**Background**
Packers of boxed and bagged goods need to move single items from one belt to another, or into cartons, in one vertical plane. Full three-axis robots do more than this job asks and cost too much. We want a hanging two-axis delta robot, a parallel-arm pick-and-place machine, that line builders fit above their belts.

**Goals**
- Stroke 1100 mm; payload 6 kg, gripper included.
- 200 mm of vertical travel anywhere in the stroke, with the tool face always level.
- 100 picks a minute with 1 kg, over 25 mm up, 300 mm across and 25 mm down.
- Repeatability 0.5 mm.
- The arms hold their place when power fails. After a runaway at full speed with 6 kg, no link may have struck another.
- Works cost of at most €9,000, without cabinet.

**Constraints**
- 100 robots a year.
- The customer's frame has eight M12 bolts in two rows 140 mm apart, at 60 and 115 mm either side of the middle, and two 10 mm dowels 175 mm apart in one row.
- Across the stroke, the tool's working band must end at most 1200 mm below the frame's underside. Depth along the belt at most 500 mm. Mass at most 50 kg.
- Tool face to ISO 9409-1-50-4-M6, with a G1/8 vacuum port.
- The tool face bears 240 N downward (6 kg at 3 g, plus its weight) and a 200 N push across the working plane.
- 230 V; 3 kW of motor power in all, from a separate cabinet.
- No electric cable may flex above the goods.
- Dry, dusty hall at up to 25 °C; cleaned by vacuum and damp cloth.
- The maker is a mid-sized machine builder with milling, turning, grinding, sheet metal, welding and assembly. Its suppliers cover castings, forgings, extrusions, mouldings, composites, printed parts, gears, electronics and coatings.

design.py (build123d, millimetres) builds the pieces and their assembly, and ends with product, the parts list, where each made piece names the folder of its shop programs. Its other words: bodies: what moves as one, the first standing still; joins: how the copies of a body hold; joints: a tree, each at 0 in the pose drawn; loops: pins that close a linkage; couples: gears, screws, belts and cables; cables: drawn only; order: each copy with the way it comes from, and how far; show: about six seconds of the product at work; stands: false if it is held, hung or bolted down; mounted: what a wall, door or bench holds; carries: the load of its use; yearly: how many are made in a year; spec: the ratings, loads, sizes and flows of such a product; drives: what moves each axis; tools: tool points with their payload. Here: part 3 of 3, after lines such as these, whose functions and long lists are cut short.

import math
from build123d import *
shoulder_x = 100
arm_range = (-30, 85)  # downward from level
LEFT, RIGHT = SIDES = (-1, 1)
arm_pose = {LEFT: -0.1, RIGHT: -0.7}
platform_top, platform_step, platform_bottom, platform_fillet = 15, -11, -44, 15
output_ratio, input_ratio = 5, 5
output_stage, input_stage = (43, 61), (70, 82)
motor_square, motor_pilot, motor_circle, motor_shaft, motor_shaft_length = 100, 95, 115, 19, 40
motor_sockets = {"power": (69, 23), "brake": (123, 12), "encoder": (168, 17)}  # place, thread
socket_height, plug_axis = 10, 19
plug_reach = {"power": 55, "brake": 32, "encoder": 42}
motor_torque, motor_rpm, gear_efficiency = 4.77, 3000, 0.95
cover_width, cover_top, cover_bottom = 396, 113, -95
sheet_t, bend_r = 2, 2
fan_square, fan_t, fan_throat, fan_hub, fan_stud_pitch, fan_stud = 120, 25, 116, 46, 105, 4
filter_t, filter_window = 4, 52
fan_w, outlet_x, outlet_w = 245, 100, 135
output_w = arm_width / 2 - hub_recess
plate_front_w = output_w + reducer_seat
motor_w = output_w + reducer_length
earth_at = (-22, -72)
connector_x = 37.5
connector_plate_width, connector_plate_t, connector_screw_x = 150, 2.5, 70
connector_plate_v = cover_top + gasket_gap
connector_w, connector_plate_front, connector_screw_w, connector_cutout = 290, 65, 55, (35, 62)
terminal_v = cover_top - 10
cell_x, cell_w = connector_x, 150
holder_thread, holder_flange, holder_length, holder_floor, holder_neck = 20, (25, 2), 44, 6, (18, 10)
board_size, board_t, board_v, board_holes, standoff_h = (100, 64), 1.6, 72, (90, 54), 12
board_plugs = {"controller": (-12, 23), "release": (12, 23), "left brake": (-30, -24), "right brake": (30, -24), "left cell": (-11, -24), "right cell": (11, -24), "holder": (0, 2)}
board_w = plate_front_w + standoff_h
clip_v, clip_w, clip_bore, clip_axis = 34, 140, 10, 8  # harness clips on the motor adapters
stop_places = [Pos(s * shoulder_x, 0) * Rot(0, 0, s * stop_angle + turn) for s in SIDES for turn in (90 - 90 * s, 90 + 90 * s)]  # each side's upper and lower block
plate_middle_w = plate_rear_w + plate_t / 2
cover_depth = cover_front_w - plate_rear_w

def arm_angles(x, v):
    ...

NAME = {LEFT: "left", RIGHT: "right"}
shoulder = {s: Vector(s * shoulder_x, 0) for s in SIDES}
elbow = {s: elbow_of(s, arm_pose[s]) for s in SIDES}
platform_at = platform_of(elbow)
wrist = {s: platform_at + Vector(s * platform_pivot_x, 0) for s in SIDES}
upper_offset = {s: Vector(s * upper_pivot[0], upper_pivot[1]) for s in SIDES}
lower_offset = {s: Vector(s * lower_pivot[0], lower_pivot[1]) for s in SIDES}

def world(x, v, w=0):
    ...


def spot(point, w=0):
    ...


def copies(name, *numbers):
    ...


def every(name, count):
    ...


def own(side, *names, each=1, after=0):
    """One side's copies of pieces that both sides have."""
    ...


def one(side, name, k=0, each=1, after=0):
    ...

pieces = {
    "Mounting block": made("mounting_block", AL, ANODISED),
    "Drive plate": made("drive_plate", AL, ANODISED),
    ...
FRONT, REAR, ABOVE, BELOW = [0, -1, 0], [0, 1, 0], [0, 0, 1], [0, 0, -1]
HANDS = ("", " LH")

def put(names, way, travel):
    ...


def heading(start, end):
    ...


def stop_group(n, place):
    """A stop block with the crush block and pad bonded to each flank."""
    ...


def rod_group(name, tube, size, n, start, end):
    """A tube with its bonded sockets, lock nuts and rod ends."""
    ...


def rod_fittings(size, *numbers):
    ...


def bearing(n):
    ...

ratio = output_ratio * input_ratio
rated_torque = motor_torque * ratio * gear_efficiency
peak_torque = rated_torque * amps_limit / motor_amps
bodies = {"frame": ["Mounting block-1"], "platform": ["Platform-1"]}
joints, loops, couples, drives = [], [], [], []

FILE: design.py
joins = [
    ["Cover tray-1", "Cover front-1", "weld"],  # TIG along the corners, ground smooth
    *[[nut, "Cover front-1", "press"] for nut in every("Clinch nut", 4)],
    *[[nut, "Connector plate-1", "press"] for nut in every("Housing nut", 8)],
    *[[stud, "Cover tray-1", "press"] for stud in every("Fan stud", 8) + every("Filter stud", 8)],
    ["Connector gasket-1", "Connector plate-1", "glue"],
    *[[dowel, "Drive plate-1", "press"] for dowel in every("Mount dowel", 2) + ["Gusset dowel-1"] + every("Anchor dowel", 2)],  # m6 in H7, a light drive fit
    ["Gusset diamond pin-1", "Drive plate-1", "press"],
    *[[block, f"Stop block-{k // 2 + 1}", "glue"] for k, block in enumerate(every("Crush block", 8))],  # epoxy, flush with the seat's edges; a blow only presses on it
    *[[pad, block, "glue"] for pad, block in zip(every("Buffer", 8), every("Crush block", 8))],
    *[[sleeve, "Platform-1", "press"] for sleeve in every("Pin sleeve", 2)],
]
order = [
    {"put": ["Drive plate-1"]},
    put(["Gusset dowel-1", "Gusset diamond pin-1"], REAR, 15), put("Gusset-1", REAR, 20), put(every("Gusset screw", 3), FRONT, 40),
    put(every("Mount dowel", 2), ABOVE, 20), put("Mounting block-1", ABOVE, 20), put(every("Mount screw", 7), ABOVE, 45),
    put(every("Anchor dowel", 2), REAR, 20), put(every("Rod anchor", 2), REAR, 45), put(every("Anchor washer", 2), FRONT, 20), put(every("Anchor nut", 2), FRONT, 20),
    put(every("Standoff", 4), FRONT, 10), put("Brake board-1", FRONT, 20), put(every("Board screw", 4), FRONT, 10),
    put("Earth lug-1", FRONT, 10), put("Earth washer-1", FRONT, 10), put("Earth screw-1", FRONT, 15),
]
linkage_order = [
    {"group": "platform", "steps": [{"put": ["Platform-1"]}, put(every("Pin sleeve", 2), FRONT, 30),
                                    put(copies("Cross shaft", 3, 4), FRONT, 120), put(copies("Outer spacer", 3, 4), REAR, 50)]},
    put("@platform", BELOW, 60),
    put(every("Sliding sleeve", 2), REAR, 30), put(every("Platform pin", 2), FRONT, 55),
    put(copies("Platform washer", 1, 3), FRONT, 20), put(copies("Platform washer", 2, 4), REAR, 20),
    put(copies("Platform nut", 1, 3), FRONT, 20), put(copies("Platform nut", 2, 4), REAR, 20),
]

for s in SIDES:
    side, k = NAME[s], SIDES.index(s)
    axis = [0, s, 0]
    crank = f"{side.capitalize()} crank-1"
    arm_front, arm_rear, crank_front, crank_rear = 2 * k + 1, 2 * k + 2, 2 * k + 5, 2 * k + 6
    upper, lower = front, rear = 2 * k + 1, 2 * k + 2  # the numbers of this side's rods, stop blocks and forearm tubes

    bodies[f"{side} arm"] = [*own(s, "Upper arm", "Arm dowel", "Bearing shim", "Output flange"), *own(s, "Arm screw", each=7), *own(s, "Output planet", each=3),
                             *own(s, "Output bearing inner ring", "Elbow bearing outer ring", "Circlip", each=2)]
    bodies[f"{side} carrier"] = [*own(s, "Stage carrier"), *own(s, "Input planet", each=3)]
    bodies[f"{side} rotor"] = own(s, "Motor rotor", "Input hub", "Hub screw", "Input bearing inner ring", "Shaft bearing inner ring", "Tail bearing inner ring", "Brake disc", "Encoder disc")
    bodies[f"{side} forearm"] = [*own(s, "Forearm tube", "Forearm brace", "Thin spacer", "Shaft washer", "Shaft nut", "Elbow bearing inner ring", each=2), *own(s, "Elbow bearing inner ring", each=2, after=4),
                                 *rod_fittings("Large", front, rear), *copies("Large eye ring", front, rear),
                                 *own(s, "Clamp cap", each=8), *own(s, "Clamp screw", each=16), *own(s, "Cross shaft", "Outer spacer", "Middle spacer")]
    bodies[f"{side} crank"] = [crank, *own(s, "Elbow bearing outer ring", "Circlip", each=2, after=4), *own(s, "Crank pin", "Pin washer", "Pin nut", each=2), f"Small eye ring LH-{upper}", f"Small eye ring-{lower}"]
    bodies[f"{side} upper rod"] = [*own(s, "Upper tube"), *rod_fittings("Small", upper)]
    bodies[f"{side} lower rod"] = [*own(s, "Lower tube"), *rod_fittings("Small", lower)]
    bodies["platform"] += [*own(s, "Cross shaft", "Outer spacer", after=2), *own(s, "Shaft washer", "Shaft nut", each=2, after=4), *copies("Large eye ring LH", front, rear),
                           *own(s, "Platform pin", "Pin sleeve", "Sliding sleeve"), *own(s, "Platform washer", "Platform nut", each=2), f"Small eye ring LH-{lower}"]

    hinge = lambda name, parent, child, place: {"name": name, "type": "hinge", "on": parent, "moves": child, "at": place, "axis": axis}
    joints += [
        {**hinge(f"{side} shoulder", "frame", f"{side} arm", spot(shoulder[s], plate_middle_w)), "range": [round(limit - arm_pose[s], 1) for limit in arm_range]},
        hinge(f"{side} carrier", "frame", f"{side} carrier", spot(shoulder[s], output_w + output_stage[1])),
        hinge(f"{side} rotor", "frame", f"{side} rotor", spot(shoulder[s], motor_w)),
        hinge(f"{side} elbow", f"{side} arm", f"{side} forearm", spot(elbow[s])),
        hinge(f"{side} crank", f"{side} forearm", f"{side} crank", spot(elbow[s])),
        hinge(f"{side} upper rod", "frame", f"{side} upper rod", spot(shoulder[s] + upper_offset[s])),
        hinge(f"{side} lower rod", f"{side} crank", f"{side} lower rod", spot(elbow[s] + lower_offset[s])),
    ]
    loops += [
        {"between": [f"{side} upper rod", f"{side} crank"], "at": spot(elbow[s] + upper_offset[s]), "axis": axis},
        {"between": [f"{side} lower rod", "platform"], "at": spot(wrist[s] + lower_offset[s]), "axis": axis},
    ]
    couples += [
        {"follows": f"{side} carrier", "drive": f"{side} shoulder", "ratio": output_ratio, "between": own(s, "Stage carrier", "Output flange"), "unit": True},
        {"follows": f"{side} rotor", "drive": f"{side} carrier", "ratio": input_ratio, "between": own(s, "Input hub", "Stage carrier"), "unit": True},
    ]
    drives.append({"joint": f"{side} shoulder", "by": own(s, "Motor stator", "Motor rotor"), "rated": round(rated_torque), "peak": round(peak_torque), "speed": 6 * motor_rpm / ratio, "brake": True})

    joins += [
        [one(s, "Input hub"), one(s, "Motor rotor"), "clamp"],
        [one(s, "Access plug"), one(s, "Motor adapter"), "press"],
        [one(s, "Cable clip"), one(s, "Motor adapter"), "glue"],
        [one(s, "Arm dowel"), one(s, "Upper arm"), "press"],  # over an anvil in the hub pocket; its head slides into the flange
        *[[lever, one(s, "Connector hood"), "clamp"] for lever in own(s, "Connector lever", each=2)],  # latched past centre over the hood's pins
        *[[lever, one(s, "Connector housing"), "clamp"] for lever in own(s, "Connector lever", each=2)],  # pivots on the housing's studs
        *[[pin, crank, "press"] for pin in own(s, "Crank pin", each=2)],
        [bearing(arm_rear)[0], one(s, "Upper arm"), "press"], [bearing(crank_front)[0], crank, "press"],
        [bearing(arm_front)[0], one(s, "Upper arm"), "glue"], [bearing(crank_rear)[0], crank, "glue"],  # retaining compound; it sets with the stack clamped
        *[[f"Large socket{hand}-{n}", f"Forearm tube-{n}", "glue"] for n in (front, rear) for hand in HANDS],  # epoxy
        *[[f"Small socket{hand}-{n}", one(s, tube), "glue"] for n, tube in ((upper, "Upper tube"), (lower, "Lower tube")) for hand in HANDS],
    ]

    reducer = [*own(s, "Reducer housing", "Motor adapter", "Output seal", "Output flange", "Stage carrier", "Input hub", "Input bearing outer ring", "Input bearing inner ring"),
               *own(s, "Output bearing outer ring", "Output bearing inner ring", each=2), *own(s, "Output planet", "Input planet", each=3)]
    motor = own(s, "Motor frame", "Motor stator", "Thermal protector", "Motor rotor", "Shaft bearing outer ring", "Shaft bearing inner ring", "Tail bearing outer ring", "Tail bearing inner ring",
                "Brake", "Brake disc", "Encoder", "Encoder disc", "Encoder cap")
    outward = heading(shoulder[s], elbow[s])
    order += [
        {"group": f"{side} drive", "steps": [{"put": reducer}, put(own(s, "Motor O-ring"), FRONT, 10), put(motor, FRONT, 50), put(own(s, "Motor screw", each=4), FRONT, 160),
                                             put(own(s, "Hub screw"), ABOVE, 70), put(own(s, "Access plug"), ABOVE, 12)]},
        put(f"@{side} drive", FRONT, 130), put(own(s, "Reducer screw", each=8), REAR, 35),
        *[step for n in (upper, lower) for step in (stop_group(n, stop_places[n - 1]), put(f"@stop {n}", REAR, 40))], put(own(s, "Stop screw", each=4), REAR, 45),
        put(own(s, "Power plug", "Brake plug", "Encoder plug"), ABOVE, 12), put(own(s, "Cable clip"), [-s, 0, 0], 10),
        {"group": f"{side} crank", "steps": [{"put": [crank]}, put(f"Circlip-{crank_front}", FRONT, 15), put(bearing(crank_front), FRONT, 15), put(own(s, "Middle spacer"), REAR, 30),
                                             put(f"Circlip-{crank_rear}", REAR, 15), put(bearing(crank_rear), REAR, 15), put(own(s, "Crank pin", each=2), FRONT, 45)]},
        # The shaft slides in by hand with the front bearing on it; the rear bearing is then pressed by its outer ring alone
        {"group": f"{side} elbow shaft", "steps": [{"put": own(s, "Cross shaft")}, put(bearing(arm_front), REAR, 115), put(f"Thin spacer-{arm_front}", REAR, 105)]},
        {"group": f"{side} arm", "steps": [{"put": own(s, "Upper arm")}, put(own(s, "Arm dowel"), FRONT, 20),
                                           put(f"Circlip-{arm_front}", FRONT, 15), put(f"Circlip-{arm_rear}", REAR, 15), put(f"@{side} crank", outward, 60),
                                           put(own(s, "Bearing shim"), FRONT, 15), put(f"@{side} elbow shaft", FRONT, 120),
                                           put(f"Thin spacer-{arm_rear}", REAR, 65), put(bearing(arm_rear), REAR, 60), put(own(s, "Outer spacer"), REAR, 50)]},
        put(f"@{side} arm", REAR, 80), put(own(s, "Arm screw", each=7), REAR, 75),
        rod_group(f"{side} upper rod", one(s, "Upper tube"), "Small", upper, shoulder[s], elbow[s]), put(f"@{side} upper rod", REAR, 50),
        rod_group(f"{side} lower rod", one(s, "Lower tube"), "Small", lower, elbow[s], wrist[s]), put(f"@{side} lower rod", REAR, 50),
    ]
    linkage_order += [
        rod_group(f"{side} front tube", one(s, "Forearm tube", 0, 2), "Large", front, elbow[s], wrist[s]), put(f"@{side} front tube", FRONT, 45),
        rod_group(f"{side} rear tube", one(s, "Forearm tube", 1, 2), "Large", rear, elbow[s], wrist[s]), put(f"@{side} rear tube", REAR, 45),
    ]
    square = heading(Vector(), (wrist[s] - elbow[s]).rotate(Axis.Z, 90 * s))
    linkage_order += [put(own(s, "Forearm brace", each=2), square, 15), put(own(s, "Clamp cap", each=8), [-c for c in square], 15), put(own(s, "Clamp screw", each=16), [-c for c in square], 30)]

joints.append({"name": "platform", "type": "hinge", "on": "left forearm", "moves": "platform", "at": spot(wrist[LEFT]), "axis": [0, 1, 0]})
loops.append({"between": ["right forearm", "platform"], "at": spot(wrist[RIGHT]), "axis": [0, 1, 0]})

order += [
    put(every("Pin washer", 6), REAR, 20), put(every("Pin nut", 6), REAR, 20),
    *linkage_order,
    put(copies("Shaft washer", 1, 3, 5, 7), FRONT, 20), put(copies("Shaft washer", 2, 4, 6, 8), REAR, 20),
    put(copies("Shaft nut", 1, 3, 5, 7), FRONT, 20), put(copies("Shaft nut", 2, 4, 6, 8), REAR, 20),
    {"group": "connector plate", "steps": [{"put": ["Connector plate-1"]}, put(every("Housing nut", 8), BELOW, 10), put("Release socket-1", ABOVE, 20), put("Release socket nut-1", BELOW, 15),
                                           *[put(own(s, "Connector housing", "Connector insert"), ABOVE, 20) for s in SIDES], put(every("Housing screw", 8), ABOVE, 15),
                                           put("Cell holder-1", ABOVE, 50), put("Cell holder nut-1", BELOW, 45), put("Connector gasket-1", BELOW, 10)]},
    put("@connector plate", FRONT, 30), put(every("Tongue screw", 2), BELOW, 15),
    {"group": "motor cover", "steps": [{"put": ["Cover front-1"]}, put("Cover tray-1", BELOW, 215), put(every("Clinch nut", 4), BELOW, 10),
                                       put(every("Filter stud", 8), BELOW, 15), put(copies("Air filter", 3, 4), ABOVE, 10), put(every("Filter nut", 8), ABOVE, 10),
                                       *[step for s in SIDES for step in (put(own(s, "Fan stud", each=4), [s, 0, 0], 40), put(own(s, "Air filter"), [-s, 0, 0], 35),
                                                                          put(own(s, "Fan"), [-s, 0, 0], 35), put(own(s, "Fan nut", each=4), [-s, 0, 0], 10))]]},
    put("@motor cover", FRONT, cover_depth + 5),
    put(copies("Cover screw", 1, 2, 3), [-1, 0, 0], 15), put(copies("Cover screw", 4, 5, 6), [1, 0, 0], 15),
    put(copies("Cover screw", 7, 8), BELOW, 15), put(copies("Cover screw", 9, 10), ABOVE, 15), put(every("Connector plate screw", 4), ABOVE, 15),
    put("Encoder cell-1", ABOVE, 55), put("Cell cap-1", ABOVE, 15),
    put(every("Connector hood", 2), ABOVE, 20), put(every("Cable gland", 2), REAR, 12),
    put(copies("Connector lever", 1, 3), FRONT, 40), put(copies("Connector lever", 2, 4), REAR, 40),  # they stay on the housings and swing shut
    put("Rear cover-1", REAR, 25), put(every("Rear cover screw", 4), REAR, 15),
]


def lead(diameter, finish, *points):
    """Points (x, v, w) with their directions."""
    return {"d": diameter, "finish": finish, "through": [["frame", world(*p), [dx, -dw, dv]] for p, (dx, dv, dw) in points]}


def plug_outlet(side, name, dv=0):
    return (side * (shoulder_x - plug_reach[name]), motor_square / 2 + plug_axis + dv, motor_w + motor_sockets[name][0])


def board_plug(name):
    x, y = board_plugs[name]
    return (x, board_v + y, board_w + board_t)


def through_clip(side, dv):
    return [((side * (shoulder_x - motor_square / 2 - clip_axis), clip_v + dv, clip_w + dw), TO_PLATE) for dw in (8, -8)]


def terminal(side, dx, dw):
    return ((side * connector_x + dx, terminal_v, connector_w + dw), DOWNWARD)


def power_lead(side, x):
    """Drops straight from the insert, and hangs in a loop between the motors: 280 long, with bends of R36."""
    start, outlet = terminal(LEFT, x, 16), plug_outlet(side, "power")
    (x0, _, w0), (x1, v1, w1) = start[0], outlet
    rise_x, rise_v = x1 - side * power_bend, v1 - power_bend
    return lead(9, "orange rubber", start, ((x0, rise_v - 15, w0), DOWNWARD), (((x0 + rise_x) / 2, rise_v - 55, (w0 + w1) / 2), (rise_x - x0, 0, w1 - w0)),
                ((rise_x, rise_v - 15, w1), UPWARD), ((rise_x, rise_v, w1), UPWARD), (outlet, (side, 0, 0)))


def fan_lead(side, *start):
    """Runs to the cover's rim and back, so that its plug can be parted once the cover is drawn out by a hand's width."""
    wall = side * (cover_width / 2 - sheet_t - filter_t - fan_t / 2)
    return lead(4, "blue rubber", *start, ((side * 120, 96, 150), (side * 0.3, 0, -1)), ((side * 150, 84, 85), (side, -0.4, 0)),
                ((wall, 72, 120), TO_FRONT), ((wall, 40, fan_w - fan_square / 2), TO_FRONT))


DOWNWARD, UPWARD, TO_PLATE, TO_FRONT = (0, -1, 0), (0, 1, 0), (0, 0, -1), (0, 0, 1)
power_bend = 36
# Motor power: 3 x 230 V from the cabinet's two fused servo drives, 8.2 A rated and limited to 16 A each; left connector, 4 x 1.5 mm2 shielded, with earth, to each power plug.
# Brakes: 24 V, 0.8 A each, from the cabinet's brake output, fused 3 A; left connector, 2 x 0.34 mm2 to the board, 2 x 0.34 mm2 on to each brake plug.
# Brake release: 24 V from a fused hand box on the round socket, 3 x 0.34 mm2 to the board, joined to the brake lines through diodes.
# Encoders: 5 V, 0.2 A each, and serial data from the drives; right connector, two shielded pairs to each encoder plug.
# Winding temperature: 5 V, 5 mA from each drive's trip input through the motor's thermal protector; a third pair in the encoder lead.
# Turn count: 3.6 V, 0.1 mA from the lithium cell in its holder; 2 x 0.22 mm2 to the board, and behind a diode and a resistor on to each encoder plug.
# Fans: 24 V, 0.2 A each, from the cabinet's control supply, fused 1 A; left connector, 2 x 0.34 mm2 with a keyed in-line plug to each fan.
# Earth: left connector, 2.5 mm2 to the lug on the drive plate; the lug's seat, and those of the covers' and the connector plate's screws, are masked bare.
# The cabinet's stop button takes torque off both drives and drops both brakes.
cables = [
    power_lead(LEFT, -7), power_lead(RIGHT, 7),
    lead(6, "green rubber", terminal(RIGHT, -8, 20), ((29.5, 20, 310), DOWNWARD), ((-2, -12, 324), (-1, 0, 0.4)), ((-32, 20, 331), UPWARD), ((-32, 41, 331), UPWARD), (plug_outlet(LEFT, "encoder", -2), (-1, 0, 0))),
    lead(6, "green rubber", terminal(RIGHT, 2, -8), ((38, 20, 282), DOWNWARD), ((36, -5, 306), TO_FRONT), ((32, 20, 331), UPWARD), ((32, 41, 331), UPWARD), (plug_outlet(RIGHT, "encoder", -2), (1, 0, 0))),
    lead(6, "grey rubber", terminal(LEFT, 7, -12), ((-28, 78, 252), TO_PLATE), ((-20, 86, 190), TO_PLATE), (board_plug("controller"), TO_PLATE)),
    lead(4, "grey rubber", ((0, terminal_v, connector_w), DOWNWARD), ((3, 79, 268), TO_PLATE), (board_plug("release"), TO_PLATE)),
    lead(4, "#7fae28 rubber", terminal(LEFT, -2, -22), ((-39, 86, 249), TO_PLATE), ((-36, 76, 190), (0.2, -0.5, -0.85)), ((earth_at[0], 0, 90), (0, -0.7, -0.7)), ((earth_at[0], earth_at[1] + 18, plate_front_w + 3), DOWNWARD)),
    *[lead(5, "black rubber", (plug_outlet(s, "brake"), (-s, 0, 0)), ((s * 46, 56, 264), (0, -0.6, -0.8)), ((s * 43, 38, 220), TO_PLATE), *through_clip(s, -1.8), (board_plug(f"{NAME[s]} brake"), TO_PLATE)) for s in SIDES],
    *[lead(3, "red rubber", (plug_outlet(s, "encoder", 3), (-s, 0, 0)), ((s * 16, 70, 305), TO_PLATE), ((s * 32, 46, 235), (s * 0.2, -0.2, -1)), *through_clip(s, 2.8), (board_plug(f"{NAME[s]} cell"), TO_PLATE)) for s in SIDES],
    lead(3, "red rubber", ((cell_x, connector_plate_v + connector_plate_t - holder_length, cell_w), DOWNWARD), ((30, 58, 134), (-0.4, 0, -0.9)), (board_plug("holder"), TO_PLATE)),
    fan_lead(LEFT, terminal(LEFT, -10, -22), ((-62, 86, 256), (-0.75, 0, -0.65))),
    fan_lead(RIGHT, terminal(LEFT, 10, -24), ((-10, 87, 259), (0.9, 0, -0.4))),
]

belt_x, belt_v, travel_v = 550, -850, -720
show = [{"move": arm_angles(x, v), "seconds": seconds} for x, v, seconds in [
    (-belt_x, travel_v, 0.7), (-belt_x, belt_v, 0.35), (-belt_x, travel_v, 0.35), (0, travel_v, 0.4), (belt_x, travel_v, 0.4), (belt_x, belt_v, 0.35), (belt_x, travel_v, 0.35),
    (0, travel_v, 0.4), (-belt_x / 2, travel_v, 0.3), (-belt_x / 2, belt_v - 100, 0.4), (-belt_x / 2, travel_v, 0.4), (belt_x / 2, travel_v, 0.4), (belt_x / 2, belt_v - 100, 0.4), (platform_at.X, platform_at.Y, 0.7)]]

product = {
    "name": "Two-axis planar delta robot, 1100 mm, 6 kg",
    "yearly": 100,
    "pieces": pieces,
    "bodies": bodies,
    "joins": joins,
    "joints": joints,
    "loops": loops,
    "couples": couples,
    "drives": drives,
    "tools": [{"on": "Platform-1", "at": spot(platform_at + Vector(0, platform_bottom)), "payload_kg": 6}],
    "carries": [{"on": ["Platform-1"], "newtons": 60}],
    "cables": cables,
    "order": order,
    "show": show,
    "stands": False,
    "mounted": ["Mounting block-1"],
    "spec": {
        "grams": 40000,
        "volts": 230,
        "watts": 3000,
        "mates": [["Mounting block-1", "M12"], ["Platform-1", "PCD 50"], ["Platform-1", "G1/8"]],
        "loads": [
            {"on": "Platform-1", "newtons": 240, "way": BELOW},  # the payload at 3 g, and its weight
            {"on": "Platform-1", "newtons": 200, "way": REAR},  # a hand's push across the working plane
            *[{"joint": f"{NAME[s]} shoulder", "newton_metres": round(peak_torque)} for s in SIDES],
        ],
    },
}
